Hi, I've got a new boat for you: a self-righting waterjet rescue boat in the 6.5 m class. The buyers are harbour rescue services and volunteer lifeboat clubs that launch from a ship or a quay. What worries them most is going over in surf. So from keel up it has to come upright within 30 seconds, on its own or when someone in the water sets it off, and it must stay afloat when swamped. A helmsman drives it, but a shore station has to be able to steer it too, and a dead controller mustn't leave it without steering or reverse.

It carries 825 kg, which is ten people. With three aboard it should do 25 knots, and a tank should last four hours. It tows with 4 kN. The bow point for painter and tow must take 13 kN, the boarding place at the stern 2 kN, and the handholds 1 kN wherever you grab them. It hangs from a single-point davit good for 3.5 tonnes, people included, in a berth 7.5 m long and 3 m wide. Crews start the engine up there and may run it for five minutes before it touches water. Weed and rope must come out of the jet afloat, from inside the boat. Electrics are 12 V, the controls must stand submersion to IP67, and it all works from -15 to 55 °C.

We'd build 30 a year, at a middle price: clubs have to afford it, but nobody buys a rescue boat because it's the cheapest. We're a metal boatyard with no laminating bay, and 30 boats won't pay for press tools. The clubs look after their boats with ordinary hand tools.

**Design reasoning**

## What the boat weighs and what pulls on it

I aim at 1,790 kg with fuel. Adding up the pieces gives about 1,970 kg dry, so I size the lifting gear on that: 1,970 + 126 of fuel + 825 of people is 2,920 kg, or 28.6 kN on the hook. The other loads come from the brief: 4 kN at a towing post, 13 kN at the bow, 2 kN on the stern platform, 1 kN on a grab rail. The righting gear adds a load of its own, about 10 kN.

## A hull that flat plate can make

A laminated hull needs a bay we don't have, and a round-bilged metal one needs double curvature. A hard-chined vee needs neither. Each shell plate is flat for nearly 4 m and then rolls to one radius at the bow, 2,400 mm for the bottom and 2,250 mm for the sides. Plate is 5052-H32, 6 mm below and 5 mm at the sides, on two girders and frames 600 mm apart. The frames' tabs reach through the sole and are welded from above, because the cells below are shut by then.

Ten foam blocks lie in those cells. The collar is four rotation-moulded PVC skins poured full of foam; an inflated tube would lose lift at a puncture.

## Coming upright

A permanent float high on the stern would right the boat with no moving parts. It needs about 1 m³, though. At 0.8 m across and 2.3 m long it shows 1.7 m² to the wind and hides the stern from the helmsman. I use a coated-fabric bag of that size, packed in a valise until it is needed. Full, it lifts 1.02 m³ × 1,025 × 9.81 = 10.3 kN, with its axis 1,920 mm above the keel. I draw the boat keel up with the bag full, since the gear has to fit and work in that state.

The bag's belly stays in a rolled cradle, so hose and valves never move. The cradle bears 10.3 kN on 0.59 m², or 0.17 bar; the relief valves open at 0.2 bar. Some 2.3 kg of CO2 fills the bag. At 0.2 kg/s that takes 12 s, and the whole 4 kg charge takes 20 s. An attitude sensor fires the valve, and so does a pull handle on the transom. The lifebuoy sits to port, where its lift starts the roll; the cylinder's weight on that side works a little against it.

The sealed console and engine cover must float the boat past 140 degrees of heel. There I estimate a lever of only 20 to 35 mm.

## The pump and its shaft

A 106 kW diesel turns a 220 mm impeller directly at 4,000 rpm. If 70 % of the power reaches the 132 mm outlet, static thrust is (4 × 1,025 × 0.0137 × 74,000²)^(1/3) = 6.8 kN. A 300 mm pump behind a reduction gear would give about 23 % more, but towing needs only 4 kN, so the gearbox isn't worth carrying.

I take 10 kN as the design thrust. It falls on one of two 31307 taper roller bearings set back to back: with a rating of about 61 kN and an equivalent load of 7.3 kN, life is (61/7.3)^(10/3) = 1,180 million turns, or 4,900 hours. The jet hangs in a pocket 380 mm deep, which shortens the boat by about that much.

## Steering and reverse by wire

The bucket is both brake and reverse, so the engine needs no reversing gear. Hydraulics would move bucket and nozzle, but add a pump, oil and valves between the shore station and the jet. I use two 12 V ball-screw actuators of 5 kN inside the hull, pushing stainless rods through sealed glands.

On the bucket's 130 mm lever, 5 kN gives 650 N·m at half stroke and 575 at the ends. I estimate that the jet asks up to 560, at half stroke, which has to be tested at full speed. The nozzle's 120 mm tiller gives about 530 N·m at 27 degrees. The jet pushes hardest at speed, with 1,025 × 0.335 × 24.4 = 8.4 kN at 25 knots, so its side force there is 8.4 × sin 27° = 3.8 kN. That would have to act 139 mm behind the pins, almost at the nozzle's 150 mm end, to beat the actuator. A bucket stroke takes about 3 s.

Wheel, lever and shore radio all speak to one board. A backup panel jogs both actuators through its own relays, and each can be cranked by hand.

## Running dry, and weed

The shaft's face seal has oil behind it, and the tail bearing runs in an oil-filled hub, so neither needs water. A standpipe of 100 mm bore stands on the intake under the aft hatch. Its lip is about 710 mm above the keel, 100 to 135 mm over my estimate of the laden waterline.

## Processes for thirty boats a year

Most of the boat is laser-cut plate, bent or rolled where needed and welded. Intake, stator, tailpipe, nozzle and bucket are sand-cast in A356: patterns suit this volume, and the shapes get draft and cores that can be held. The impeller's twisted blades are investment-cast in 316. Shaft, rods, housings and coupling are turned. Frames that people hold or hang from are 316 tube, except the grab rails, which are aluminium so that they weld to the deck.

Engine, actuators, bearings, hook, service hatches, valves and instruments are bought.

## Cables and hoses

Both actuators at full load draw 56 A and the rest about 7, so the control feed has a 70 A fuse. The righting gas has its own fused feed ahead of the battery switch. Cables climb from engine room to control box through one sealed trunk. The exhaust riser and gooseneck rise to a 1,000 mm centreline before the hose drops to the outlet.

## Building and servicing

Frames come first, then plating, tank, foam, sole, transom and decks. After painting, the intake goes in from above and the shaft from astern, followed by pump, jet plate, stator, tailpipe and bucket. Then come actuators, engine, wiring and covers, and the bag and lifebuoy last.

The jet plate centres on the pump and floats 3 mm each way on its bolts, since a welded hull won't hold closer. Two hinged hatches give daily access. Taking the engine out means unbolting the lifting frame (sixteen M10) and the cradle (eight M10), then lifting off the engine cover.

## Check against the brief

- Upright in 30 s: to be tested. Filling fits the time, but the small lever near 140 degrees and the bag's unfolding are the boat's main risk. Before that test I must calculate the lever through the whole roll, at the true weight.
- Afloat when swamped: not shown yet. About 2.2 m³ of foam lifts 2.27 t; the fuelled boat weighs about 2.10 t, only 8 % less and by estimate, but 2.9 t with ten people. The air in its closed cells must then carry up to 0.65 t, so their volume has to be worked out before the test with ten aboard.
- Control without the board: met, by backup panel and hand cranks. Shore steering: to be tested; the receiver is drawn, but the board's software and the shore station aren't in the model yet and must come first. Whether the actuator can drop the bucket at full speed is to be tested.
- 825 kg on the davit: met, 2.9 t against 3.5 t, and 28.6 kN on a 32 kN hook. The boat is heavier than I aimed for, and how level it hangs is to be tested. Stability afloat with all ten on one side isn't shown and needs a sum.
- 25 knots: to be tested. Thrust there is about 1,025 × 0.335 × (24.4 − 12.9) = 3.9 kN, or 17 % of the weight with three aboard, which is thin. If the hull's drag, still to be estimated, is higher, weight must come off.
- Four hours: met. 106 kW × 0.25 kg/kWh ÷ 0.84 is 32 l/h, so about 140 usable litres last 4.4 h at full power.
- Tow 4 kN: met. The pull sits 92 mm over the deck and puts about 30 MPa in the 20 mm pad; welded 5052 yields at about 65.
- Bow point 13 kN: met for a pull ahead, 13,000 ÷ (48 × 20) = 14 MPa beside the hole and 13,000 ÷ (19 × 20) = 34 under the pin. A sideways pull remains to be checked.
- Platform 2 kN: met. At a corner one leg may take it all: 2,000 N × 735 mm ÷ 12,520 mm³ = 117 MPa in the 60 × 6 tube, which yields at about 205. A 42 × 6 tube would see up to 273 MPa. Of the four bolts in a flange, the upper two bear most: 1,470,000 N·mm × 110 ÷ (2 × (110² + 20²)) = 6.5 kN each. The 20 mm pad behind runs from 10 mm over the sole to the deck, so that the 6 mm transom needn't carry the moment, and sees 1,470,000 × 275/415 ÷ 18,000 = 54 MPa. A 32 × 4 bar that takes the whole load in its middle sees 2,000 × 625 ÷ 4 ÷ 2,200 = 142 MPa; a 25 × 2 bar would see 406.
- Handholds 1 kN: met for the grab rails. Pulled in the middle, the 40 × 5 grip sees 35 to 70 MPa, depending on how stiffly the legs hold its ends. Pulled beside one leg, that leg's foot sees 1,000 N × 248 mm ÷ 4,295 mm³ = 58 MPa. A 32 × 4 tube would see 113 MPa there, which is about the yield of the welded tube. The stern frame, which people also hold, still lacks its sum.
- Berth: met, 6.8 m long with the bucket down and 2.53 m wide over the lifebuoy. The bucket reaches some 70 mm beyond the platform, so people board with it raised. With no clutch, a running engine then drives its jet at them. So a black button at the helm, or a command from the shore station, stops the engine alone, and the bucket can still be raised before anyone nears the stern. A latching red button in the control box's aft face, some 350 mm above the platform, then holds both still.
- Five minutes dry: to be tested. Seals and bearings have their own oil or grease; the makers of the engine's sea water pump and the wet exhaust must confirm theirs. The waterlock's polypropylene melts at about 165 °C, and the exhaust hoses are rubber; without their word the davit needs a water hose.
- Weed cleared afloat: to be tested. The impeller lies some 200 mm aft of a pipe 400 mm long and 100 mm wide, so it takes a hook; an arm will hardly reach. The engine turns the impeller directly, so a switch under the pipe's cap opens the engine's shutdown line: with the cap off, the engine neither cranks nor runs.
- 12 V: met. IP67: the bought helm controls are rated for it; control box, actuators and gas firing head are to be tested.
- -15 to 55 °C: to be tested, above all the gas discharge in the cold.
- Hand tools: open. Spanners and hex keys fit most screws, but the impeller nut takes a 46 mm socket and the 300 kg engine a hoist; the clubs must say if they have them.
- Middle price: not costed, which must be done before release.

The bucket is thick where its cusp meets the back and may shrink there, so the first castings need inspecting.

design.py (build123d, millimetres) builds the pieces and their assembly, and ends with product, the parts list, where each made piece names the folder of its shop programs. Its other words: bodies: what moves as one, the first standing still; joins: how the copies of a body hold; joints: a tree, each at 0 in the pose drawn; holds_by: the pair that keeps a setting, or hand, or load; loops: pins that close a linkage; cables: drawn only; order: each copy with the way it comes from, and how far; show: about six seconds of the product at work; yearly: how many are made in a year; spec: the ratings, loads, sizes and flows of such a product; drives: what moves each axis; tools: tool points with their payload; balances: it walks, flies, swims or balances. Part 1 of 6:

FILE: design.py
import functools
import math

from build123d import *


# Boat sizes run to starboard (x), forward from the transom (y) and up from the keel (z), to the inside of the plating.
# Jet sizes run to starboard (x), up from the shaft (y) and aft from the front of the jet plate (z).

# ---- Hull lines: each shell plate is flat aft and rolled to one radius at the bow
DEADRISE, FLARE = 23, 3
CHINE_X, SHEER_Z = 895, 1190
BOTTOM_FLAT, BOTTOM_ROLL = 3950, 2400
SIDE_FLAT, SIDE_ROLL = 3820, 2250
CAPSIZED_HEIGHT = 2322

THIN, PLATE, SHELL, THICK, HEAVY = 4, 5, 6, 12, 15
GASKET, GASKET_SEATED = 3, 2.5  # as cut, and as its screws squeeze it
SPONGE, SPONGE_SEATED = 6, 4  # the same for the closed-cell EPDM sponge under the welded covers
BEND_R = 8
SUNK_D = 22.4  # countersink for ISO 10642 M10

# ---- Stern and keel pad
POCKET_X, POCKET_Y, POCKET_Z = 350, 380, 670
PAD_AFT_X, PAD_END_Y, PAD_Z, RAMP_END_Y, CHEEK_END_Y = 240, 1900, 45, 2900, 1660
RECESS_X0, RECESS_X1, RECESS_Z0, RECESS_Z1, RECESS_DEPTH, RECESS_TRIM = 410, 800, 250, 475, 120, 24
EXHAUST_AT, BILGE_OUTLET_AT = (495, 395), (680, 422)
OUTLET_D, OUTLET_BORE, OUTLET_FLANGE, OUTLET_LENGTH = 90, 82, 110, 70
BILGE_OUTLET_D = 26
SCUPPER_Z, STERN_LIGHT_Z, TOW_EYE_X, TOW_EYE_Z = 824, 964, 450, 990
RELEASE_AT, SEACOCK_Z = (150, 1000), 590  # the handle by which a swimmer fires the bag, and the inlet for cooling water
PAD_T, TRANSOM_PAD = 20, (250, 520, 785)  # tapped pads behind the plating: inner edge, outer edge, foot
DECK_PAD = (310, 200)  # under each towing post: across and along the boat
TEST_PLUG_X, TEST_PLUG_Z = 860, (655, 760)
STRAKE_H, STRAKE_T = 70, 12
RAIL_W, RAIL_MITRE = 55, 60
CHINE_RAIL, OUTER_RAIL, INNER_RAIL = (838, 0, 3820), (510, 1200, 3900), (170, 2900, 3940)  # inner edge, from, to
LEDGE_H, LEDGE_T, LEDGE_LENGTH = 30, 12, 3800
QUARTER_GUARD, QUARTER_GUARD_RISE = (100, 250), 145  # it takes the knocks on a stern corner, between chine and collar

# ---- Framing
FRAME_Y0, FRAME_PITCH, FRAME_COUNT = 800, 600, 6
BULKHEAD_Y, COLLISION_Y, BOW_FRAME_Y, FLOOR_Y = 2600, 4400, 4960, (1400, 3150, 3800)
SOLE_Z, LINER_X, AFT_DECK_Y, STRUM_Z = 770, 740, 460, 96
STRINGER_X, STRINGER_H, STRINGER_LENGTH = 630, 50, 3900
STEM_DEPTH = 120
BED_Z, BED_W, BED_T, BED_Y0 = 340, 80, 10, 780
TAB, TAB_PLAY, FRAME_TABS, GIRDER_TABS = 50, 0.6, (450, 560, 670), (200, 2900, 3500, 4100)  # they reach through the sole and are welded from above
SOLE_PLAY, SOLE_SLOT_PLAY, FRAME_TAB_Z = 3, 1.5, 640  # a side, between the frames' horns and round the tabs; a further tab places each frame on its girder
HOSE_SLOT_AT, HOSE_SLOT, BILGE_HOSE_AT, BILGE_HOSE_HOLE, LIMBER_Y, LIMBER_D = (605, 480), (340, 220), (720, 670), 50, 430, 50
DECK_PLATE_D, DECK_PLATE_HOLE, DECK_PLATE_THREAD, CELL_PLATE_AT = 270, 240, 220, (550, 330)
FOAM_GAP, FOAM_PLAY = 100, 15  # across the gap, the welds in the sole warm the foam by some 50 K
GLAND_Z, GLAND_X, SOLE_GLAND_Y = 715, (-300, -255, -210, -165, -120, -75, -30, 15), 3340
CABLE_THREAD, HOSE_THREAD, VALVE_THREAD, BAY_DRAIN_Z = 20, 32, 24, 42  # all of pitch 1.5

# ---- Collar
COLLAR_H, COLLAR_DEPTH, COLLAR_R, COLLAR_BACK_R, COLLAR_END_R, COLLAR_MITRE_R, COLLAR_WALL, COLLAR_GAP = 500, 235, 180, 45, 30, 15, 5, 8

# ---- Hatches, covers and console
RIM, HATCH = 40, 420
BOW_HATCH_Y, BOW_EYE_Y, DOOR_Z = 4690, 5300, 1130
BOW_LUG_FOOT, BOW_LUG_R, BOW_LUG_HOLE, BOW_LUG_DEPTH = 160, 35, 22, 70  # the hole takes the 19 mm pin of an EN 13889 shackle for 3.25 t
ENGINE_HATCH_W, ENGINE_HATCH_Y0, ENGINE_HATCH_Y1, COVER_H = 690, 560, 2450, 300
VENT_X, VENT_Y, VENT_HOLE, VENT_PITCH, VENT_RISE = 170, 2330, 110, 140, 200  # they open 125 over the gunwale
SERVICE_HATCH, SERVICE_OPENING, SERVICE_FRAME_H, SERVICE_Y, SERVICE_SWING = 520, 460, 22, (860, 1900), 100
STRAINER_Y, LOOP_Y, BILGE_PUMP_Y, WALL_UNIT_Z = 830, 1290, 850, 160  # strainer, vented loop, bilge pump and fuel filter hang in the engine cover, by its hatches
OIL_TANK_X, OIL_TANK, OIL_TAIL, RELAY_BOX_X = 140, (90, 100, 60), 26, -120  # these two hang on its aft end
CONSOLE_W, CONSOLE_Y0, CONSOLE_Y1, DASH_Z0, DASH_RUN = 760, 3200, 3900, 1640, 350  # sealed: its buoyancy carries the righting roll past 140 degrees
BATTERY_VENTS, BATTERY_VENT_HOLE, BATTERY_VENT_PITCH, TANK_VENT_Z = ((-280, 580), (280, 580)), 32, 70, 1800
SEAT_Y, SEAT_W, SEAT_L, SEAT_H = 2690, 360, 300, 700  # a jockey seat, straddled half standing: the eye is 345 over the console and sees down 16 degrees
UNIT_PITCH, UNIT_THREAD, CABLE_HOLE = 60, 14, 20  # two M6 screws hold each instrument from behind
BATTERY, BATTERY_Y, BATTERY_GAP, BATTERY_ROD_X = (172, 330, 220), 3700, 14, 205
TANK_W, TANK_H, TANK_Y0, TANK_Y1, TANK_LUG = 660, 240, 2700, 3700, 20
BAFFLE_Y, BAFFLE_TAB, BAFFLE_TAB_X = (2900, 3170, 3440), 100, 110  # they stay top, sides and floor: 45 MPa at the 20 kPa test
FILLER_AT, FILLER_D, FILLER_BORE, FILLER_LENGTH, FILLER_THREAD = (270, 2780), 60, 50, 226, 20
TANK_LID_AT, TANK_LID_D, TANK_LID_BORE, TANK_LID_PCD, TANK_FITTING_PITCH = (120, 3000), 190, 130, 164, 70  # under a deck plate

# ---- Stern frame, platform and lifting frame
FOOT, FOOT_T, FOOT_PAD, FOOT_PAD_T, FOOT_PITCH = 120, 10, 130, 20, 88
HOOP_D, HOOP_WALL, HOOP_R, LIFT_WALL = 42, 4, 126, 3
HOOP_FOOT_X, HOOP_TOP_X, HOOP_Y, HOOP_KNEE_Z, HOOP_TOP_Z, HOOP_RAKE = 800, 735, (75, 345), 1335, 2200, 21
BAR_D, BAR_WALL = 25, 2
RUNG_Z, BRACE_Z, CAMERA_Z = 1940, 1560, 1640
PLATFORM_X, PLATFORM_Z, PLATFORM_LENGTH, PLATFORM_BAR_Y, PLATFORM_BAR_X = 330, 1075, 735, 110, 110
PLATFORM_FLANGE, PLATFORM_FLANGE_Z, PLATFORM_BOLTS, STEP_D = (140, 130), 1050, (100, 90), 32  # the flanges reach down below the legs, to give their bolts a lever
GRAB_X, GRAB_Y0, GRAB_Y1, GRAB_H, GRAB_D, GRAB_WALL = 850, 540, 1750, 260, 40, 5
GRAB_PAD = (160, 120)  # a doubler under each foot, from the liner to the side plate
LIFT_X, LIFT_Y, LIFT_SPREAD, LIFT_HEAD_Z, LIFT_HEAD, LIFT_TOP, LIFT_D = 560, 2300, 300, 1950, (220, 200), 55, 48
HOOK_BOLTS = ((80, 0), (-80, 0), (0, 72), (0, -72))

# ---- Righting gear
BAG_D, BAG_LENGTH, BAG_Z, BAG_SKIN, BAG_LAP, BAG_PORT = 800, 2300, 1920, 1.5, 40, 30
GORES, TAPE_T, GORE_TAPE_W, SLEEVE_TAPE_W, CROWN_ARC = 8, 1, 50, 80, 13  # at 0.25 bar the tapes' cement bears 0.25 MPa in shear
RELIEF_BORE, RELIEF_PORT = 32, 44  # two valves pass 0.33 kg/s at 0.25 bar, and the inlet's jet lets in 0.2
VALISE_W, VALISE_WRAP, FASTENER_ARC, STRIP_ARC = 1100, 58, 7, 6
BAG_STRAP_X, STRAP_W, STRAP_T, FLAP_W, FLAP_WRAP = 585, 50, 2, 700, 62
CRADLE_LENGTH, CRADLE_ARC, CRADLE_HOLE = 1540, 60, 100  # 0.6 m2 bear the bag's 10 kN at 0.17 bar, and the relief valves open at 0.2
CRADLE_RIB_H, CRADLE_RIB_ANGLE = 80, 17  # 72 MPa at the ribs' free edge
SADDLE_FOOT, SADDLE_HEAD, SADDLE_H, SADDLE_KNEE, SADDLE_KNEE_AHEAD = 200, 310, 230, 170, 50
CRADLE_CHEEK_ARC, CRADLE_FLANGE, CRADLE_BOLT_GRID = 54, (100, 330), (64, 160)  # the cradle comes off, to let engine cover and intake out
BUOY_D, BUOY_BORE, BUOY_T, BUOY_X, BUOY_Z = 750, 450, 105, -985, 1650
GAS_D, GAS_LENGTH, GAS_X, GAS_Y, GAS_RISE, GAS_BANDS, FIRING_LEVER = 168, 540, -440, 350, 104, 300, 64
BOX_X, BOX_Y0, BOX_Y1, BOX_W, BOX_H = 140, 146, 290, 280, 360
BOX_GLANDS, TRUNK_D, TRUNK_WALL, TRANSIT_LENGTH = ((-1, 50), (1, 50), (1, 95), (1, 140)), 80, 3, 40
BOARD, BOARD_HOLES, BOARD_T, STANDOFF = (160, 190), (150, 180), 1.6, 10
INLET_STUD_X, INLET_STUD_Y = (-62, -40), -71  # plus and minus
PLUG_X = {"lights": -54, "gas valve": -36, "console": -15, "engine": 4, "radio": 20, "satellite": 33, "camera": 46}  # the first pins of the upper row of sockets
POST_X, POST_Y = 500, 170

# ---- Waterjet
SHAFT_Z = 240  # the flywheel housing clears the keel pad by 26
DUCT_D, DUCT_WALL, DUCT_STRAIGHT_Z, DUCT_BEND_R, DUCT_ANGLE = 220, 9, -80, 450, 28
INTAKE_FACE_Z, INTAKE_FLANGE_T, REGISTER_D = -20, 22, 232
BASE_W, BASE_Z0, BASE_Z1, BASE_T, BASE_SCREW_X, BASE_SCREW_PITCH = 310, -838, -238, 20, 137, 125
GRATE, GRATE_Z, GRATE_SCREWS, GRATE_SLOT, GRATE_BAR = (236, 536), -542, (184, 484), 24, 12
BOSS_D, BOSS_Z, TUNNEL_D, TUNNEL_LIP_Z, BOSS_REGISTER, BOSS_REGISTER_DEPTH, BOSS_PCD = 134, -580, 48, -484, 80, 7, 114
FACE_SEAL_D, FACE_SEAL_LENGTH, SEAL_SEAT_D, SEAL_SEAT_T = 56, 36, 58, 9  # mechanical seal to EN 12756 for a shaft of 40
SEAL_HOUSING_LENGTH, OIL_CHAMBER_D, OIL_PORT_Z, HOUSING_REGISTER = 44, 56, -20, 90
INSPECTION_Z, INSPECTION_Y, INSPECTION_D, INSPECTION_BORE, INSPECTION_SCREWS = -170, 135, 176, 100, (132, 76)
STANDPIPE_D, STANDPIPE_LENGTH, STANDPIPE_LEAN = 110, 400, 30
PUMP_FLANGE, PUMP_BODY, TIE_PCD, TIE_LENGTH = 292, 244, 266, 370
IMPELLER_D, TIP_GAP, RING_OD, RING_Z0, RING_Z1 = 220, 0.4, 230, 20, 144  # tail bearing, stator spigot, hub and the ring's press take 0.12 of the tip gap
HUB_D, HUB_Z0, HUB_SEAT, HUB_LENGTH = 96, 10, 112, 131
BLADES, BLADE_Z, BLADE_H, BLADE_TWIST, BLADE_ROOT, BLADE_TIP = 3, 38, 72, 96, 17, 14  # left-handed, for an engine that turns anticlockwise seen on its flywheel (SAE J824)
STATOR_Z, STATOR_LENGTH, VANES, VANE_T, VANE_TURN, SPIGOT = 150, 140, 7, 8, 22, 5
SHAFT_BAR, SEAL_D, SEAT_D, JOURNAL_D, HUB_BORE = 42, 40, 35, 25, 40
NEEDLE_BORE, NEEDLE_OD, NEEDLE_W, NEEDLE_Z, NEEDLE_PLAY = 20, 37, 17, 17, 0.04  # ISO 1206 bearing NA4904, in oil
NEEDLE_SEAT_D, NEEDLE_CUP_D = 20.02, 36.96  # both tight from -15 to 80 C
CIRCLIP_GROOVE, CIRCLIP_T, OIL_THREAD, OIL_WAY = (39, 1.6), 1.5, 12, 10.5  # DIN 472 for a bore of 37; the oil plugs are M12 x 1.5
CONE_SETBACK, SHIM_T = 1.75, 0.5
BEARING_SEAT_D, HUB_SEAT_D, CUP_SEAT_D = 35.02, 34.95, 79.92  # tight for the bearings up to 100 C, sliding for the keyed hubs
KEY = (10, 8, 56)  # DIN 6885 A
BEARING_OD, BEARING_T, BEARING_RIB, THRUST_RING_Z, THRUST_RING_T = 80, 22.75, 15, -622, 5  # ISO 355 bearings 31307: 5000 h under 10 kN of thrust at 4000 rpm
COUPLING_D, COUPLING_HUB, COUPLING_Z, COUPLING_T, CARDAN_LENGTH = 120, 50, -756, 16, 378
PILOT_D, PILOT_H, COUPLING_PCD, COUPLING_BOLTS = 75, 2, 101.5, 8  # pilot and bolt circle of an ISO 7646 flange of 120
OUTLET_JET_D, TAIL_WALL, TAIL_FLANGE_T = 132, 8, 20
BUCKET_Z, NOZZLE_Z, NOZZLE_LENGTH = 700, 810, 150
ARM_X, EAR_Y, PIVOT_BOSS, PIVOT_D, PIVOT_SHOULDER, BUSH_FLANGE = 145, 117, 46, 20, 25, 1.5
PIVOT_PLAY, LINK_PLAY = 0.8, 1  # end play on each face of an arm, and of a link: rolled plate may be 0.5 thick, and paint takes 0.2
EAR_SCREW_X, EAR_SCREW_Z, TILLER = 30, 58, 120
BUCKET_W, BUCKET_H, BUCKET_DEPTH, BUCKET_CORNER, BUCKET_ROUND, BUCKET_TAPER, BUCKET_WALL = 500, 380, 150, 150, 110, 8, 8
BUCKET_RIM_Z, BUCKET_TILT, BUCKET_LEVER = 360, 10, 130
BUCKET_RIB_W, BUCKET_RIB_H = 16, 10
LUG_Y0, LUG_Y1, LUG_OUT, LUG_T, LUG_BOLTS = 85, 155, 55, 16, (-138, -102, 102, 138)
BUCKET_PORT_X, BUCKET_PORT_H, BUCKET_PORT_DEPTH = 185, 150, 105  # the two streams leave 40 degrees outward and pass under the chines: 4.8 kN astern
SPLITTER_Z, SPLITTER_R, SHELF_Y, SHELF_Z = 70, 40, 80, 10
ARM_ANODE, TILLER_ANODE = (220, 50), (-62, 12)
OFFTAKE_Y, OFFTAKE_Z, OFFTAKE_D = 126, 60, 48  # cooling water leaves the pump behind the stator
BUCKET_RANGE, STEER_RANGE = (-10, 45), 27
ROD_D, ROD_Y, ROD_FLAT, ROD_PIN_Z, ROD_LENGTH, ROD_THREAD, BALL_JOINT_LENGTH = 20, 125, 7, 150, 276, 30, 50
LINK_W, LINK_T, LINK_PIN, LINK_BUSH, LINK_FLANGE = 34, 10, 18, 20, 1
LINK_SHANK, LINK_SHANK_LENGTH, LINK_THREAD_LENGTH, LINK_HEAD_AF, LINK_HEAD_T = 10, 29, 17, 24, 7
ACTUATOR_CLOSED, ACTUATOR_STROKE, ACTUATOR_EYE = 300, 130, 26
STEERING_STROKE = 110  # the end switches stop the nozzle short of the bucket's arms
STEERING_CLOSED = ACTUATOR_CLOSED + (ACTUATOR_STROKE - STEERING_STROKE) / 2  # both actuators are equally long at half stroke
JET_PLATE_LOW, JET_PLATE_HIGH, JET_PLATE_TOP = 260, 165, 265
JET_PLATE_BOLTS = ((45, -170), (128, -160), (205, -130), (205, -40), (190, 50), (140, 235), (45, 240))
JET_FLOAT, JET_WASHER_T = 3, 2.5  # the plate centres on the pump, and may lie so far off the holes of the welded hull
JET_PLATE_ANODES = ((85, 192), (-70, 192))
TRAY_W, TRAY_LENGTH, TRAY_H = 490, 870, 70
KNEE_X, KNEE_LENGTH, KNEE_H, KNEE_TOE = 168, 620, 215, 15
MOUNT_X, MOUNT_Y, MOUNT_H, MOUNT_BOLTS = 308, (200, 680), 70, 120
EXHAUST_X, EXHAUST_D, EXHAUST_BEND_R, CREST_Z = 200, 104, 65, 1000  # riser and gooseneck spill over at 955, and the laden water line is 575 to 610 there
RISER_Y, RISER_END_Z, GOOSENECK_Y, GOOSENECK_END = (1590, 1430), 880, (1260, 1120), (1000, 570)
WATERLOCK, WATERLOCK_AT, WATERLOCK_BOLTS = (250, 290, 290), (EXHAUST_X, 1345), (1250, 1360)
DRAFT = 1.5


def sin(a):
    return math.sin(math.radians(a))


def cos(a):
    return math.cos(math.radians(a))


def tan(a):
    return math.tan(math.radians(a))


CHINE_Z = CHINE_X * tan(DEADRISE)
FRAME_Y = [FRAME_Y0 + k * FRAME_PITCH for k in range(FRAME_COUNT)]
GIRDER_X = POCKET_X + SHELL
SOLE_TOP, DECK_TOP = SOLE_Z + PLATE, SHEER_Z + PLATE
PAD_END_X, PAD_UNDER = PAD_Z / tan(DEADRISE), PAD_Z - SHELL
PAD_TOP = PAD_UNDER + HEAVY
WALL_Y = POCKET_Y - THICK
JET_Y = WALL_Y - GASKET_SEATED
ENGINE_Y = JET_Y - COUPLING_Z - PILOT_H + CARDAN_LENGTH
BASE_Y, KEEL_Y = PAD_TOP + GASKET_SEATED - SHAFT_Z, PAD_UNDER - SHAFT_Z
BASE_SCREWS = [(s * BASE_SCREW_X, GRATE_Z + k * BASE_SCREW_PITCH) for s in (1, -1) for k in range(-2, 3)]
TIES = [(TIE_PCD / 2 * cos(a), TIE_PCD / 2 * sin(a)) for a in (45, 135, 225, 315)]
TAIL_Z = STATOR_Z + STATOR_LENGTH
BUCKET_ROD_X, STEER_ROD_X = ARM_X + HEAVY - ROD_FLAT, -TILLER
LEVER_LEAN = sum(BUCKET_RANGE) / 2  # the lever stands upright at half stroke
HORN = (BUCKET_LEVER * sin(LEVER_LEAN + BUCKET_TILT), BUCKET_LEVER * cos(LEVER_LEAN + BUCKET_TILT))
BUCKET_LINK, STEER_LINK = BUCKET_Z - ROD_PIN_Z, NOZZLE_Z - ROD_PIN_Z
BUCKET_LINK_DROP = ROD_Y - BUCKET_LEVER * cos(LEVER_LEAN)
BUCKET_PIN_Z = BUCKET_Z + BUCKET_LEVER * sin(LEVER_LEAN) - math.sqrt(BUCKET_LINK**2 - BUCKET_LINK_DROP**2)
ROD_TO_JOINT = ROD_LENGTH - 16 + 12  # from the link pin to the face of the ball joint
ROD_TO_ACTUATOR = ROD_TO_JOINT + BALL_JOINT_LENGTH
ACTUATOR_Z = ROD_PIN_Z - ROD_TO_ACTUATOR - ACTUATOR_CLOSED - ACTUATOR_STROKE / 2
BRACKET_Y = JET_Y - ACTUATOR_Z
HOUSING_Z, SEAL_FACE_Z = BOSS_Z - SEAL_HOUSING_LENGTH, BOSS_Z + BOSS_REGISTER_DEPTH - 1
AFT_BEARING_Z = THRUST_RING_Z - THRUST_RING_T - BEARING_T
FRONT_BEARING_Z = AFT_BEARING_Z - BEARING_RIB
HUB_FACE_Z = FRONT_BEARING_Z - BEARING_T
HOOP_FOOT_Z = DECK_TOP + FOOT_PAD_T + FOOT_T
LIFT_FOOT_Z = SOLE_TOP + FOOT_PAD_T + FOOT_T
BAG_Y = HOOP_Y[1] + ((BAG_D + HOOP_D) / 2 - (BAG_Z - HOOP_KNEE_Z) * sin(HOOP_RAKE)) / cos(HOOP_RAKE)
BAG_SLEEVE = BAG_LENGTH - BAG_D
ENGINE_HATCH_L, ENGINE_HATCH_Y = ENGINE_HATCH_Y1 - ENGINE_HATCH_Y0, (ENGINE_HATCH_Y0 + ENGINE_HATCH_Y1) / 2
CONSOLE_L, CONSOLE_Y = CONSOLE_Y1 - CONSOLE_Y0, (CONSOLE_Y0 + CONSOLE_Y1) / 2
COVER_Z = SOLE_TOP + THICK + SPONGE_SEATED + SHELL  # where covers and console stand on their flanges
RECESS = [(RECESS_X0, RECESS_Z0), (RECESS_X1, RECESS_Z0 + (RECESS_X1 - RECESS_X0) * tan(DEADRISE)), (RECESS_X1, RECESS_Z1), (RECESS_X0, RECESS_Z1)]
TRIM_SCREWS = [(RECESS_X0 - 13, RECESS_Z0 + 10), (RECESS_X0 - 13, RECESS_Z1 + 13), (RECESS_X1 + 13, RECESS_Z1 + 13), (RECESS_X1 + 13, RECESS[1][1] + 4), (605, RECESS_Z1 + 13)]
BED_BOLTS = [ENGINE_Y + y + s * MOUNT_BOLTS / 2 for y in MOUNT_Y for s in (-1, 1)]
BRACKET_BOLTS = [BRACKET_Y + 5, BRACKET_Y + 255]
TANK_FLOOR = BED_Z + SHELL
TANK_TOP = TANK_FLOOR + TANK_H
TANK_LID_RISE = HEAVY + GASKET_SEATED + THICK
FUEL_X, HOSE_TAIL_Z = [TANK_LID_AT[0] + s * TANK_FITTING_PITCH / 2 for s in (1, -1)], TANK_TOP + TANK_LID_RISE + 18
UP, DOWN = (Align.CENTER, Align.CENTER, Align.MIN), (Align.CENTER, Align.CENTER, Align.MAX)


def rolled_off(y, flat, radius):
    return radius - math.sqrt(radius**2 - max(y - flat, 0) ** 2)


def bottom_z(x, y=0):
    return x * tan(DEADRISE) + rolled_off(y, BOTTOM_FLAT, BOTTOM_ROLL) / cos(DEADRISE)


def side_x(z, y=0):
    return CHINE_X + (z - CHINE_Z) * tan(FLARE) - rolled_off(y, SIDE_FLAT, SIDE_ROLL) / cos(FLARE)


def chine(y):
    x = side_x(bottom_z(0, y), y) / (1 - tan(DEADRISE) * tan(FLARE))
    return x, bottom_z(x, y)


def stem_y(z, x=0):
    """Where the side plate comes in to the half breadth x."""
    return SIDE_FLAT + math.sqrt(SIDE_ROLL**2 - (SIDE_ROLL - (side_x(z) - x) * cos(FLARE)) ** 2)


def leg(z, side=1, hoop=0):
    """The middle of a stern frame leg at that height."""
    rise = z - HOOP_KNEE_Z
    return Vector(side * (HOOP_FOOT_X + (HOOP_TOP_X - HOOP_FOOT_X) * rise / (HOOP_TOP_Z - HOOP_KNEE_Z)), HOOP_Y[hoop] - rise * tan(HOOP_RAKE), z)


def both_sides(points):
    """Starboard points, closed by their mirror images."""
    return [*points, *[(-x, y) for x, y in reversed(points) if x]]


def grid(w, h):
    return [(i * w / 2, j * h / 2) for i in (1, -1) for j in (1, -1)]


def ring(pcd, count, start=0):
    return [(pcd / 2 * cos(start + k * 360 / count), pcd / 2 * sin(start + k * 360 / count)) for k in range(count)]


def pair(x, y, pitch=UNIT_PITCH):
    return [(x - pitch / 2, y), (x + pitch / 2, y)]


def rim_holes(w, h, across, along):
    """Screw places round an opening w by h, in the middle of its rim."""
    return [((i / (across - 1) - 0.5) * (w + RIM), (j / (along - 1) - 0.5) * (h + RIM))
            for i in range(across) for j in range(along) if i in (0, across - 1) or j in (0, along - 1)]


def holes(points, d):
    """Round holes in the sketch at hand."""
    with Locations(*points):
        Circle(d / 2, mode=Mode.SUBTRACT)


def unit_holes(x, y, pitch=UNIT_PITCH, cable=CABLE_HOLE):
    """The two screw holes and the cable hole of an instrument."""
    holes(pair(x, y, pitch), 6.6)
    if cable:
        holes([(x, y)], cable)


def bores(plane, points, d, depth):
    """Holes from a plane into the part at hand, against its normal."""
    with Locations(*[plane.location * Pos(*p) for p in points]):
        Cylinder(d / 2, depth, align=DOWN, mode=Mode.SUBTRACT)


def half_section(profile):
    """The sketch of a turned piece from (diameter, z) corners."""
    with BuildSketch(Plane.XZ) as section:
        Polygon(*[(d / 2, z) for d, z in profile], align=None)
    return section.sketch


def arch(w, h, inset=0):
    """An upright outline w by h with the two upper corners of a bent cover."""
    with BuildSketch() as outline:
        Rectangle(w - 2 * inset, h - inset, align=(Align.CENTER, Align.MIN))
        fillet(outline.vertices().group_by(Axis.Y)[-1], BEND_R + THIN - inset)
    return outline.sketch


def tube_section(d, wall, plane=Plane.XY):
    with BuildSketch(plane) as section:
        Circle(d / 2)
        Circle(d / 2 - wall, mode=Mode.SUBTRACT)
    return section.sketch


# ---------------------------------------------------------------- Shell plating
BOTTOM_PLANE = Plane((0, BOTTOM_FLAT, 0), x_dir=(0, 1, 0), z_dir=(-sin(DEADRISE), 0, cos(DEADRISE)))
SIDE_PLANE = Plane((CHINE_X, SIDE_FLAT, CHINE_Z), x_dir=(0, 1, 0), z_dir=(-cos(FLARE), 0, sin(FLARE)))


def run_and_roll(plane, radius):
    """What lies inside a plate that runs flat and then rolls inward."""
    with BuildSketch(Plane(plane.origin, x_dir=plane.x_dir, z_dir=-plane.y_dir)) as section:
        with BuildLine():
            TangentArc((0, 0), (radius, radius), tangent=(1, 0))
            Polyline((radius, radius), (-2 * radius - 500, radius), (-2 * radius - 500, 0), (0, 0))
        make_face()
    return section.sketch


@functools.cache
def half_hull():
    """The starboard half of the moulded hull, less the jet pocket, keel pad and ramp."""
    with BuildPart() as hull:
        Box(2 * CHINE_X, 7000, SHEER_Z, align=Align.MIN)
        extrude(run_and_roll(BOTTOM_PLANE, BOTTOM_ROLL), 3000, both=True, mode=Mode.INTERSECT)
        extrude(run_and_roll(SIDE_PLANE, SIDE_ROLL), 3000, both=True, mode=Mode.INTERSECT)
        with BuildSketch():
            Polygon((0, 0), (POCKET_X, 0), (POCKET_X, POCKET_Y), (PAD_AFT_X, POCKET_Y), (PAD_END_X, PAD_END_Y), (0, RAMP_END_Y), align=None)
        extrude(amount=POCKET_Z, mode=Mode.SUBTRACT)
    return hull.part


def shell_plate(plane, radius, t, port):
    """A shell plate stands outside the moulded hull, so that two of them meet in an open vee for the weld."""
    faces = plane.to_local_coords(half_hull()).faces()
    skin = [f for f in faces if f.geom_type == GeomType.PLANE and f.normal_at().Z < -0.999 or f.geom_type == GeomType.CYLINDER and abs(f.radius - radius) < 1]
    with BuildPart() as plate:
        add(Solid.thicken(Shell(skin), t), clean=False)
        if port:
            mirror(about=Plane.XZ, mode=Mode.REPLACE)
    return plate.part


def make_bottom_plate_starboard():
    return shell_plate(BOTTOM_PLANE, BOTTOM_ROLL, SHELL, False)


def make_bottom_plate_port():
    return shell_plate(BOTTOM_PLANE, BOTTOM_ROLL, SHELL, True)


def make_side_plate_starboard():
    return shell_plate(SIDE_PLANE, SIDE_ROLL, PLATE, False)


def make_side_plate_port():
    return shell_plate(SIDE_PLANE, SIDE_ROLL, PLATE, True)


def outer_bottom(x):
    return x, bottom_z(x) - SHELL / cos(DEADRISE)


def make_transom():
    with BuildPart() as transom:
        with BuildSketch():
            Polygon(*both_sides([(POCKET_X, POCKET_Z), outer_bottom(POCKET_X), outer_bottom(CHINE_X + PLATE), (side_x(DECK_TOP) + PLATE, DECK_TOP)]), align=None)
            Polygon(*RECESS, align=None, mode=Mode.SUBTRACT)
            holes(TRIM_SCREWS, 6)
            holes([(0, SCUPPER_Z)], OUTLET_D + 0.5)
            unit_holes(0, STERN_LIGHT_Z)
            unit_holes(*RELEASE_AT)
            holes(pair(0, TOW_EYE_Z, 2 * TOW_EYE_X), 17)
            holes([(s * PLATFORM_X + x, PLATFORM_FLANGE_Z + z) for s in (1, -1) for x, z in grid(*PLATFORM_BOLTS)], 11)
            holes([p for z in TEST_PLUG_Z for p in pair(0, z, 2 * TEST_PLUG_X)], 12)  # air test and drain plugs of the aft cells
        extrude(amount=SHELL)
    return transom.part


def make_transom_pad():
    """It backs a towing eye and a flange of the platform."""
    x0, x1, z0 = TRANSOM_PAD
    with BuildPart() as pad:
        with BuildSketch():
            with Locations((x0, z0)):
                Rectangle(x1 - x0, SHEER_Z - z0, align=Align.MIN)
            holes([(PLATFORM_X + x, PLATFORM_FLANGE_Z + z) for x, z in grid(*PLATFORM_BOLTS)], 10)
            holes([(TOW_EYE_X, TOW_EYE_Z)], 16)
        extrude(amount=PAD_T)
    return pad.part


def make_pocket_wall():
    with BuildPart() as wall:
        with BuildSketch():
            Polygon(*both_sides([(PAD_AFT_X, PAD_UNDER), outer_bottom(PAD_AFT_X), outer_bottom(POCKET_X), (POCKET_X, POCKET_Z + SHELL)]), align=None)
            holes([(0, SHAFT_Z)], WALL_BORE)
            holes([(x, SHAFT_Z + ROD_Y) for x in (BUCKET_ROD_X, STEER_ROD_X)], GLAND_THREAD + 2 * JET_FLOAT)
            holes([(0, SEACOCK_Z)], VALVE_THREAD)
            holes([(x, SHAFT_Z + y) for x, y in both_sides(JET_PLATE_BOLTS)], 10)
        extrude(amount=THICK)
    return wall.part


def make_pocket_roof():
    with BuildPart() as roof:
        with BuildSketch():
            Rectangle(2 * POCKET_X, WALL_Y, align=(Align.CENTER, Align.MIN))
        extrude(amount=SHELL)
    return roof.part


def make_keel_pad():
    with BuildPart() as pad:
        with BuildSketch():
            Polygon(*both_sides([(PAD_AFT_X, POCKET_Y), (PAD_END_X, PAD_END_Y)]), align=None)
            with Locations((0, JET_Y - GRATE_Z)):
                RectangleRounded(GRATE[0] + 2, GRATE[1] + 2, 21, mode=Mode.SUBTRACT)
        extrude(amount=HEAVY)
        with Locations(*[Pos(x, JET_Y - z) * Rot(180, 0, 0) for x, z in BASE_SCREWS]):
            CounterSinkHole(5.5, SUNK_D / 2, counter_sink_angle=90)
    return pad.part


def make_keel_ramp():
    length = math.hypot(RAMP_END_Y - PAD_END_Y, PAD_Z)
    with BuildPart() as ramp:
        with BuildSketch():
            Polygon(*both_sides([(PAD_END_X * (1 - 0.3 / length), 0.3), (PAD_END_X * 0.02, length * 0.98)]), align=None)
        extrude(amount=SHELL)
    return ramp.part


def make_pad_cheek():
    slant = math.atan2(PAD_AFT_X - PAD_END_X, PAD_END_Y - POCKET_Y)
    length = (CHEEK_END_Y - POCKET_Y) / math.cos(slant)
    tall, low = (bottom_z(PAD_AFT_X - run * math.sin(slant)) - PAD_TOP + 10 for run in (0, length))
    with BuildPart() as cheek:
        with BuildSketch():
            Polygon((0.6, 0), (length, 0), (length, low), (0.6, tall), align=None)
        extrude(amount=SHELL)
    return cheek.part


RAIL_SECTION = [(0, 0), (RAIL_W, 0), (RAIL_W, RAIL_W * tan(DEADRISE))]
STRAKE_LENGTH, BEARER_LENGTH = 2 * round(side_x(SHEER_Z - STRAKE_H)), TANK_Y1 - TANK_Y0 + 100


def spray_rail(rail):
    """An extruded wedge whose flat side throws the spray down; both ends are tapered."""
    half, taper = (rail[2] - rail[1]) / 2, RAIL_W * tan(RAIL_MITRE)
    with BuildPart() as bar:
        with BuildSketch():
            Polygon(*RAIL_SECTION, align=None)
        extrude(amount=half, both=True)
        with BuildSketch(Plane.XZ):
            Polygon((0, -half), (RAIL_W, taper - half), (RAIL_W, half - taper), (0, half), align=None)
        extrude(amount=RAIL_W, both=True, mode=Mode.INTERSECT)
    return bar.part


def make_chine_rail():
    return spray_rail(CHINE_RAIL)


def make_outer_spray_rail():
    return spray_rail(OUTER_RAIL)


def make_inner_spray_rail():
    return spray_rail(INNER_RAIL)


def flat_bar(w, h, length):
    with BuildPart() as bar:
        with BuildSketch():
            Rectangle(w, h)
        extrude(amount=length / 2, both=True)
    return bar.part


def make_collar_ledge():
    return flat_bar(LEDGE_H, LEDGE_T, LEDGE_LENGTH)


def make_quarter_guard():
    with BuildPart() as guard:
        with BuildSketch():
            RectangleRounded(*QUARTER_GUARD, 10)
        extrude(amount=PLATE)
    return guard.part


def make_transom_strake():
    return flat_bar(STRAKE_H, STRAKE_T, STRAKE_LENGTH)


# ---------------------------------------------------------------- Exhaust recess and outlets
def make_recess_wall():
    (x0, z0), (x1, z1) = RECESS[:2]
    with BuildPart() as wall:
        with BuildSketch():
            with Locations(((x0 + x1) / 2, z0)):
                add(arch(x1 - x0 + 2 * THIN, RECESS_Z1 - z0 + THIN))
                add(arch(x1 - x0 + 2 * THIN, RECESS_Z1 - z0 + THIN, THIN), mode=Mode.SUBTRACT)
            with Locations((x1, z1)):
                Rectangle(4 * THIN, RECESS_Z1, align=(Align.CENTER, Align.MAX), mode=Mode.SUBTRACT)
        extrude(amount=RECESS_DEPTH)
    return wall.part


def make_recess_floor():
    with BuildPart() as floor:
        with BuildSketch():
            Rectangle((RECESS_X1 - RECESS_X0) / cos(DEADRISE), RECESS_DEPTH, align=Align.MIN)
        extrude(amount=THIN)
    return floor.part


def make_recess_back():
    with BuildPart() as back:
        with BuildSketch():
            Polygon(*RECESS, align=None)
            offset(amount=10)
            holes([EXHAUST_AT], OUTLET_D + 0.5)
            holes([BILGE_OUTLET_AT], BILGE_OUTLET_D)
        extrude(amount=SHELL)
    return back.part


def make_recess_trim():
    with BuildPart() as trim:
        with BuildSketch():
            Polygon(*RECESS, align=None)
            offset(amount=RECESS_TRIM + 2)
            Polygon(*RECESS, align=None, mode=Mode.SUBTRACT)
            holes(TRIM_SCREWS, 6.6)
        extrude(amount=THIN)
    return trim.part


OUTLET_OUTSIDE = [(OUTLET_D - 2, -OUTLET_LENGTH), (OUTLET_D, 1 - OUTLET_LENGTH), (OUTLET_D, 0), (OUTLET_FLANGE, 0), (OUTLET_FLANGE, 5)]
FLAP_GROOVE = (OUTLET_BORE + 2, -26, -18)  # it takes the bead of the non-return flap: diameter, from, to
OUTLET_INSIDE = [(OUTLET_BORE + 2, 5), (OUTLET_BORE, 4), (OUTLET_BORE, -OUTLET_LENGTH)]


def make_outlet():
    with BuildPart() as outlet:
        revolve(half_section(OUTLET_OUTSIDE + OUTLET_INSIDE), Axis.Z)
        bores(Plane.XY.offset(FLAP_GROOVE[2]), [(0, 0)], FLAP_GROOVE[0], FLAP_GROOVE[2] - FLAP_GROOVE[1])
    return outlet.part


# ---------------------------------------------------------------- Framing
def make_girder():
    """A lengthwise bulkhead; its aft end is the side of the jet pocket."""
    foot = [(y, bottom_z(GIRDER_X, y)) for y in (BOTTOM_FLAT, (BOTTOM_FLAT + COLLISION_Y) / 2, COLLISION_Y)]
    with BuildPart() as girder:
        with BuildSketch():
            with BuildLine():
                ThreePointArc(*foot)
                Polyline(foot[-1], (COLLISION_Y, SOLE_Z), (0, SOLE_Z), (0, foot[0][1]), foot[0])
            make_face()
            with Locations(HOSE_SLOT_AT):
                SlotOverall(*HOSE_SLOT, mode=Mode.SUBTRACT)
            holes([BILGE_HOSE_AT], BILGE_HOSE_HOLE)
            holes([(LIMBER_Y, foot[0][1])], LIMBER_D)  # the aft cell drains to the bilge pump
            with Locations(*[(y + PLATE / 2, FRAME_TAB_Z) for y in FRAME_Y]):
                Rectangle(PLATE + 2 * TAB_PLAY, TAB + 2 * TAB_PLAY, mode=Mode.SUBTRACT)
            with Locations(*[(y, SOLE_Z) for y in GIRDER_TABS]):
                Rectangle(TAB, 2 * PLATE)
        extrude(amount=SHELL)
    return girder.part


def stringer_place():
    return Pos(STRINGER_X, bottom_z(STRINGER_X)) * Rot(0, 0, DEADRISE)


def make_wing_frame():
    """It closes the cell between girder, shell, sole and liner, and is notched for the stringer."""
    with BuildPart() as frame:
        with BuildSketch():
            Polygon((GIRDER_X, bottom_z(GIRDER_X)), (CHINE_X, CHINE_Z), (side_x(SHEER_Z), SHEER_Z), (LINER_X + PLATE, SHEER_Z), (LINER_X + PLATE, SOLE_Z), (GIRDER_X, SOLE_Z), align=None)
            with Locations(stringer_place()):
                Rectangle(SHELL + TAB_PLAY, 2 * STRINGER_H, mode=Mode.SUBTRACT)
            with Locations(*[(x, SOLE_Z) for x in FRAME_TABS]):
                Rectangle(TAB, 2 * PLATE)
            with Locations((GIRDER_X, FRAME_TAB_Z)):
                Rectangle(2 * SHELL, TAB)
        extrude(amount=PLATE)
    return frame.part


def make_stringer():
    return flat_bar(SHELL, STRINGER_H, STRINGER_LENGTH)


def make_floor():
    """A floor between the girders: open below for bilge water, and cut down for the shaft."""
    with BuildPart() as floor:
        with BuildSketch():
            Polygon(*both_sides([(200, bottom_z(200)), (POCKET_X, bottom_z(POCKET_X)), (POCKET_X, BED_Z - BED_W), (200, BED_Z - BED_W), (100, 150)]), align=None)
            unit_holes(0, STRUM_Z, cable=0)
        extrude(amount=SHELL)
    return floor.part


def make_engine_bulkhead():
    ramp = PAD_Z * (RAMP_END_Y - BULKHEAD_Y) / (RAMP_END_Y - PAD_END_Y)
    with BuildPart() as bulkhead:
        with BuildSketch():
            Polygon(*both_sides([(ramp / tan(DEADRISE), ramp), (POCKET_X, bottom_z(POCKET_X)), (POCKET_X, SOLE_Z)]), align=None)
            holes([(x, GLAND_Z) for x in GLAND_X], CABLE_THREAD)
            holes([(x, HOSE_TAIL_Z) for x in FUEL_X], HOSE_THREAD)
            holes([(0, BAY_DRAIN_Z)], VALVE_THREAD)
        extrude(amount=PLATE)
    return bulkhead.part


def bow_section(y):
    with BuildSketch() as section:
        Polygon(*both_sides([(0, bottom_z(0, y)), chine(y), (side_x(SHEER_Z, y), SHEER_Z)]), align=None)
    return section.sketch


def make_collision_bulkhead():
    with BuildPart() as bulkhead:
        extrude(bow_section(COLLISION_Y + PLATE), PLATE)
    return bulkhead.part


def make_bow_frame():
    y = BOW_FRAME_Y + PLATE
    with BuildPart() as frame:
        with BuildSketch():
            add(bow_section(y))
            with Locations((0, bottom_z(0, y))):
                Rectangle(SHELL + TAB_PLAY, 2 * (STEM_DEPTH + 4), mode=Mode.SUBTRACT)
            with Locations((0, 860)):
                SlotOverall(800, 440, mode=Mode.SUBTRACT)
        extrude(amount=PLATE)
    return frame.part


def stem_ends():
    """Where the stem bar's front edge leaves the keel, and where it meets the deck."""
    y = SIDE_FLAT
    for _ in range(20):
        y = stem_y(bottom_z(SHELL / 2, y), SHELL / 2)
    return Vector(y, bottom_z(SHELL / 2, y)), Vector(stem_y(SHEER_Z, SHELL / 2), SHEER_Z)


def make_bow_lug():
    """The strong point for painter and tow: a deck girder from bow frame to stem, whose eye stands through the deck in the plane of the pull."""
    (foot, head), aft, low = [p - Vector(STEM_DEPTH, 0) for p in stem_ends()], BOW_FRAME_Y + PLATE, SHEER_Z - BOW_LUG_DEPTH
    with BuildPart() as lug:
        with BuildSketch():
            Polygon((aft, low), head + (foot - head) * BOW_LUG_DEPTH / (head - foot).Y, head, (aft, SHEER_Z), align=None)
            add(round_hull([*[(y, z, PLATE) for y, z in pair(BOW_EYE_Y, SHEER_Z, BOW_LUG_FOOT - 2 * PLATE)], (BOW_EYE_Y, DECK_TOP + BOW_LUG_R, BOW_LUG_R)]))
            holes([(BOW_EYE_Y, DECK_TOP + BOW_LUG_R)], BOW_LUG_HOLE)
        extrude(amount=PAD_T)
    return lug.part


def make_stem_bar():
    """It backs the seams of the bottom and side plates round the forefoot and up the stem."""
    y0, y1 = COLLISION_Y + PLATE, stem_ends()[0].X
    keel = [(y, bottom_z(SHELL / 2, y)) for y in (y0 + k * (y1 - y0) / 8 for k in range(9))]
    stem = [keel[-1], *[(stem_y(z, SHELL / 2), z) for z in ((keel[-1][1] + SHEER_Z) / 2, SHEER_Z)]]
    with BuildPart() as bar:
        with BuildSketch():
            with BuildLine():
                for k in range(0, 8, 2):
                    ThreePointArc(*keel[k:k + 3])
                ThreePointArc(*stem)
                inner = ThreePointArc((y0, keel[0][1] + STEM_DEPTH), (keel[4][0], keel[4][1] + STEM_DEPTH), (y1 - STEM_DEPTH, keel[-1][1]))
                Line(keel[0], inner @ 0)
                Polyline(stem[-1], (stem[-1][0] - STEM_DEPTH, SHEER_Z), inner @ 1)
            make_face()
        extrude(amount=SHELL)
    return bar.part


def bed(y0, y1, bolts=()):
    """An angle on the girder's inner face, drawn from its middle."""
    with BuildPart() as angle:
        with BuildSketch():
            Polygon((0, 0), (BED_W, 0), (BED_W, BED_T), (BED_T, BED_T), (BED_T, BED_W), (0, BED_W), align=None)
        extrude(amount=(y1 - y0) / 2, both=True)
        if bolts:
            bores(Plane.XZ, [(POCKET_X - MOUNT_X, (y0 + y1) / 2 - y) for y in bolts], 11, BED_T)
    return angle.part


def make_engine_bed_starboard():
    return bed(BED_Y0, BULKHEAD_Y, [*BRACKET_BOLTS, *WATERLOCK_BOLTS, *BED_BOLTS])


def make_engine_bed_port():
    with BuildPart() as angle:
        add(bed(BED_Y0, BULKHEAD_Y, BRACKET_BOLTS + BED_BOLTS))
        mirror(about=Plane.XY, mode=Mode.REPLACE)
    return angle.part


def make_tank_bearer():
    return bed(0, BEARER_LENGTH)


# ---------------------------------------------------------------- Decks
TRUNK_AT = (BOX_X, (BOX_Y0 + BOX_Y1) / 2 + 20)
LIGHT_GLAND_AT, RELEASE_GLAND_AT = (BOX_X - 100, TRUNK_AT[1]), (-50, GAS_Y - FIRING_LEVER)
SOLE_GLANDS = [(x, SOLE_GLAND_Y) for x in (*GLAND_X, FUEL_X[1])]
TRUNK_CABLES = {"bucket": 11, "bucket angle": 5, "nozzle": 11, "nozzle angle": 5, "plus": 9, "minus": 9, "console": 9, "engine": 9, "pump": 7, "righting": 6}
TRUNK_LANES = dict(zip(TRUNK_CABLES, [*ring(50, 8), *ring(16, 2)]))


def make_sole():
    """The liners cover its side edges, and the transom goes on after it."""
    with BuildPart() as sole:
        with BuildSketch():
            Rectangle(2 * (LINER_X + PLATE - SOLE_PLAY), COLLISION_Y, align=(Align.CENTER, Align.MIN))
            with Locations((0, ENGINE_HATCH_Y)):
                RectangleRounded(ENGINE_HATCH_W, ENGINE_HATCH_L, 10, mode=Mode.SUBTRACT)
            with Locations(*[(s * x, y + PLATE / 2) for s in (1, -1) for x in FRAME_TABS for y in FRAME_Y]):
                Rectangle(TAB + 2 * SOLE_PLAY, PLATE + 2 * SOLE_SLOT_PLAY, mode=Mode.SUBTRACT)
            with Locations(*[p for y in GIRDER_TABS for p in pair(0, y, POCKET_X + GIRDER_X)]):
                Rectangle(SHELL + 2 * SOLE_SLOT_PLAY, TAB + 2 * SOLE_PLAY, mode=Mode.SUBTRACT)
            holes([FILLER_AT], FILLER_D + 10)
            holes([TANK_LID_AT, CELL_PLATE_AT], DECK_PLATE_HOLE)
            holes([TRUNK_AT], TRUNK_D - 2 * TRUNK_WALL)
            holes(SOLE_GLANDS, CABLE_THREAD)
            holes([(FUEL_X[0], SOLE_GLAND_Y)], HOSE_THREAD)
        extrude(amount=PLATE)
    return sole.part


def make_liner():
    with BuildPart() as liner:
        with BuildSketch():
            Rectangle(COLLISION_Y, SHEER_Z - SOLE_TOP, align=Align.MIN)
        extrude(amount=PLATE)
    return liner.part


def gunwale(y):
    return side_x(SHEER_Z, y) + THIN, y


def make_side_deck():
    with BuildPart() as deck:
        with BuildSketch():
            with BuildLine():
                ThreePointArc(gunwale(SIDE_FLAT), gunwale((SIDE_FLAT + COLLISION_Y) / 2), gunwale(COLLISION_Y))
                Polyline(gunwale(COLLISION_Y), (LINER_X, COLLISION_Y), (LINER_X, AFT_DECK_Y), gunwale(AFT_DECK_Y), gunwale(SIDE_FLAT))
            make_face()
        extrude(amount=PLATE)
    return deck.part

def make_aft_deck():
    with BuildPart() as deck:
        with BuildSketch():
            Polygon(*both_sides([gunwale(0), gunwale(AFT_DECK_Y)]), align=None)
            holes([TRUNK_AT], TRUNK_D - 2 * TRUNK_WALL)
            holes([LIGHT_GLAND_AT, RELEASE_GLAND_AT], CABLE_THREAD)
            holes(pair(0, POST_Y, 2 * POST_X), 17)
            holes([(x, y) for x, _ in pair(GAS_X, 0, GAS_BANDS) for y, _ in pair(GAS_Y, 0)], 6.6)
        extrude(amount=PLATE)
    return deck.part


def make_foredeck():
    with BuildPart() as deck:
        with BuildSketch():
            with BuildLine():
                tip = (0, stem_y(SHEER_Z) + 2)
                ThreePointArc(gunwale(COLLISION_Y), gunwale(BOW_FRAME_Y), tip)
                mirror(about=Plane.YZ)
                Line(*both_sides([gunwale(COLLISION_Y)]))
            make_face()
            with Locations((0, BOW_HATCH_Y)):
                RectangleRounded(HATCH, HATCH, 10, mode=Mode.SUBTRACT)
            with Locations((0, BOW_EYE_Y)):
                Rectangle(PAD_T + 2 * SOLE_SLOT_PLAY, BOW_LUG_FOOT + 2 * SOLE_SLOT_PLAY, mode=Mode.SUBTRACT)
        extrude(amount=PLATE)
    return deck.part


def make_deck_pad():
    """It backs a towing post and carries the post's moment to the liner. Drawn from the post, with x outboard."""
    with BuildPart() as pad:
        with BuildSketch():
            with Locations((LINER_X - POST_X, 0)):
                Rectangle(*DECK_PAD, align=(Align.MAX, Align.CENTER))
            holes([(0, 0)], 16)
        extrude(amount=PAD_T)
    return pad.part


def make_grab_rail_pad():
    with BuildPart() as pad:
        with BuildSketch():
            RectangleRounded(*GRAB_PAD, 25)
        extrude(amount=THICK)
    return pad.part


def make_cable_trunk():
    with BuildPart() as trunk:
        extrude(tube_section(TRUNK_D, TRUNK_WALL), SHEER_Z - SOLE_TOP)
    return trunk.part


FOAM_LIFT, FOAM_X, FOAM_LENGTH = STRINGER_H / cos(DEADRISE), (GIRDER_X, CHINE_X - FOAM_PLAY), FRAME_PITCH - PLATE - 2 * FOAM_PLAY
FOAM_SECTION = [*[(x, bottom_z(x) + FOAM_LIFT) for x in FOAM_X], *[(x, SOLE_Z - FOAM_GAP) for x in FOAM_X[::-1]]]


def make_buoyancy_foam():
    """A closed-cell block that lies on the stringer."""
    with BuildPart() as foam:
        with BuildSketch():
            Polygon(*FOAM_SECTION, align=None)
        extrude(amount=FOAM_LENGTH / 2, both=True)
    return foam.part


# ---------------------------------------------------------------- Collar: moulded skins, poured full of closed-cell foam through holes in their backs
COLLAR_MID = -(SHEER_Z - CHINE_Z) / cos(FLARE) + COLLAR_H / 2
COLLAR_LENGTH = SIDE_FLAT - COLLAR_GAP
POUR_HOLE = 25
SIDE_POUR_SEATS = [Plane((k * COLLAR_LENGTH / 3, 0, 0)) for k in (-1, 0, 1)]
BOW_POUR_SEATS = [Plane(((SIDE_ROLL + PLATE) * sin(a), 0, (SIDE_ROLL + PLATE) * (1 - cos(a))), z_dir=(-sin(a), 0, cos(a))).offset(1) for a in (10, 45)]


def collar_section(inset):
    """The D of the collar: its back lies on z = 0, its belly toward -z."""
    with BuildSketch(Plane.YZ) as section:
        with Locations((0, -COLLAR_DEPTH / 2)):
            Rectangle(COLLAR_H - 2 * inset, COLLAR_DEPTH - 2 * inset)
        fillet(section.vertices().group_by(Axis.Y)[0], COLLAR_R - inset)
        fillet(section.vertices().group_by(Axis.Y)[-1], COLLAR_BACK_R - inset)
    return section.sketch


def side_collar_body(inset=0):
    with BuildPart() as body:
        extrude(collar_section(inset), COLLAR_LENGTH / 2 - inset, both=True)
        fillet([e for end in body.faces().filter_by(Axis.X) for e in end.edges()], COLLAR_END_R - inset)
    return body.part


def make_side_collar():
    with BuildPart() as collar:
        add(side_collar_body())
        add(side_collar_body(COLLAR_WALL), mode=Mode.SUBTRACT)
        for seat in SIDE_POUR_SEATS:
            bores(seat, [(0, 0)], POUR_HOLE, 2 * COLLAR_WALL)
    return collar.part


STEM_PLANE = Plane((SIDE_PLANE.location * Pos(0, COLLAR_MID, -PLATE)).inverse() * Plane.YZ.offset(COLLAR_GAP / 4).location)


def bow_collar_body(inset=0):
    """The D swung round the side plate's roll, and mitred at the stem."""
    with BuildPart() as body:
        revolve(collar_section(inset), Axis((0, 0, SIDE_ROLL + PLATE), (0, -1, 0)), 75)
        if inset:
            split(bisect_by=Plane.YZ.offset(inset), keep=Keep.TOP)
        split(bisect_by=STEM_PLANE.offset(inset), keep=Keep.TOP)
        ends = body.faces().filter_by(GeomType.PLANE).sort_by(Axis.X)
        fillet(ends[0].edges(), COLLAR_END_R - inset)
        fillet(body.faces().filter_by(GeomType.PLANE).sort_by(Axis.X)[-1].edges(), COLLAR_MITRE_R - inset)
    return body.part


def make_bow_collar_starboard():
    with BuildPart() as collar:
        add(bow_collar_body())
        add(bow_collar_body(COLLAR_WALL), mode=Mode.SUBTRACT)
        for seat in BOW_POUR_SEATS:
            bores(seat, [(0, 0)], POUR_HOLE, 2 * COLLAR_WALL)
    return collar.part


def make_bow_collar_port():
    with BuildPart() as collar:
        add(make_bow_collar_starboard())
        mirror(about=Plane.XZ, mode=Mode.REPLACE)
    return collar.part


def make_side_collar_foam():
    return side_collar_body(COLLAR_WALL)


def make_bow_collar_foam_starboard():
    return bow_collar_body(COLLAR_WALL)


def make_bow_collar_foam_port():
    with BuildPart() as foam:
        add(make_bow_collar_foam_starboard())
        mirror(about=Plane.XZ, mode=Mode.REPLACE)
    return foam.part


# ---------------------------------------------------------------- Waterjet: intake
def duct(d, z0, beyond):
    """The intake's bend as a solid of that diameter, from z0 down through the base."""
    with BuildLine(Plane.ZY) as path:
        Line((z0, 0), (DUCT_STRAIGHT_Z, 0))
        JernArc((DUCT_STRAIGHT_Z, 0), (-1, 0), DUCT_BEND_R, DUCT_ANGLE)
        end = (DUCT_STRAIGHT_Z - DUCT_BEND_R * sin(DUCT_ANGLE), -DUCT_BEND_R * (1 - cos(DUCT_ANGLE)))
        PolarLine(end, 620, 180 + DUCT_ANGLE)
    with BuildPart() as body:
        with BuildSketch(Plane.XY.offset(z0)):
            Circle(d / 2)
        sweep(path=path.wire())
        split(bisect_by=Plane.ZX.offset(BASE_Y - beyond), keep=Keep.TOP)
    return body.part


def ridged(half, low, high, ridge_low, ridge_high):
    """An outline whose two edges rise to a ridge at the parting, for draft."""
    return [(half, low), (half, high), (0, high + ridge_high), (-half, high), (-half, low), *([(0, low - ridge_low)] if ridge_low else [])]
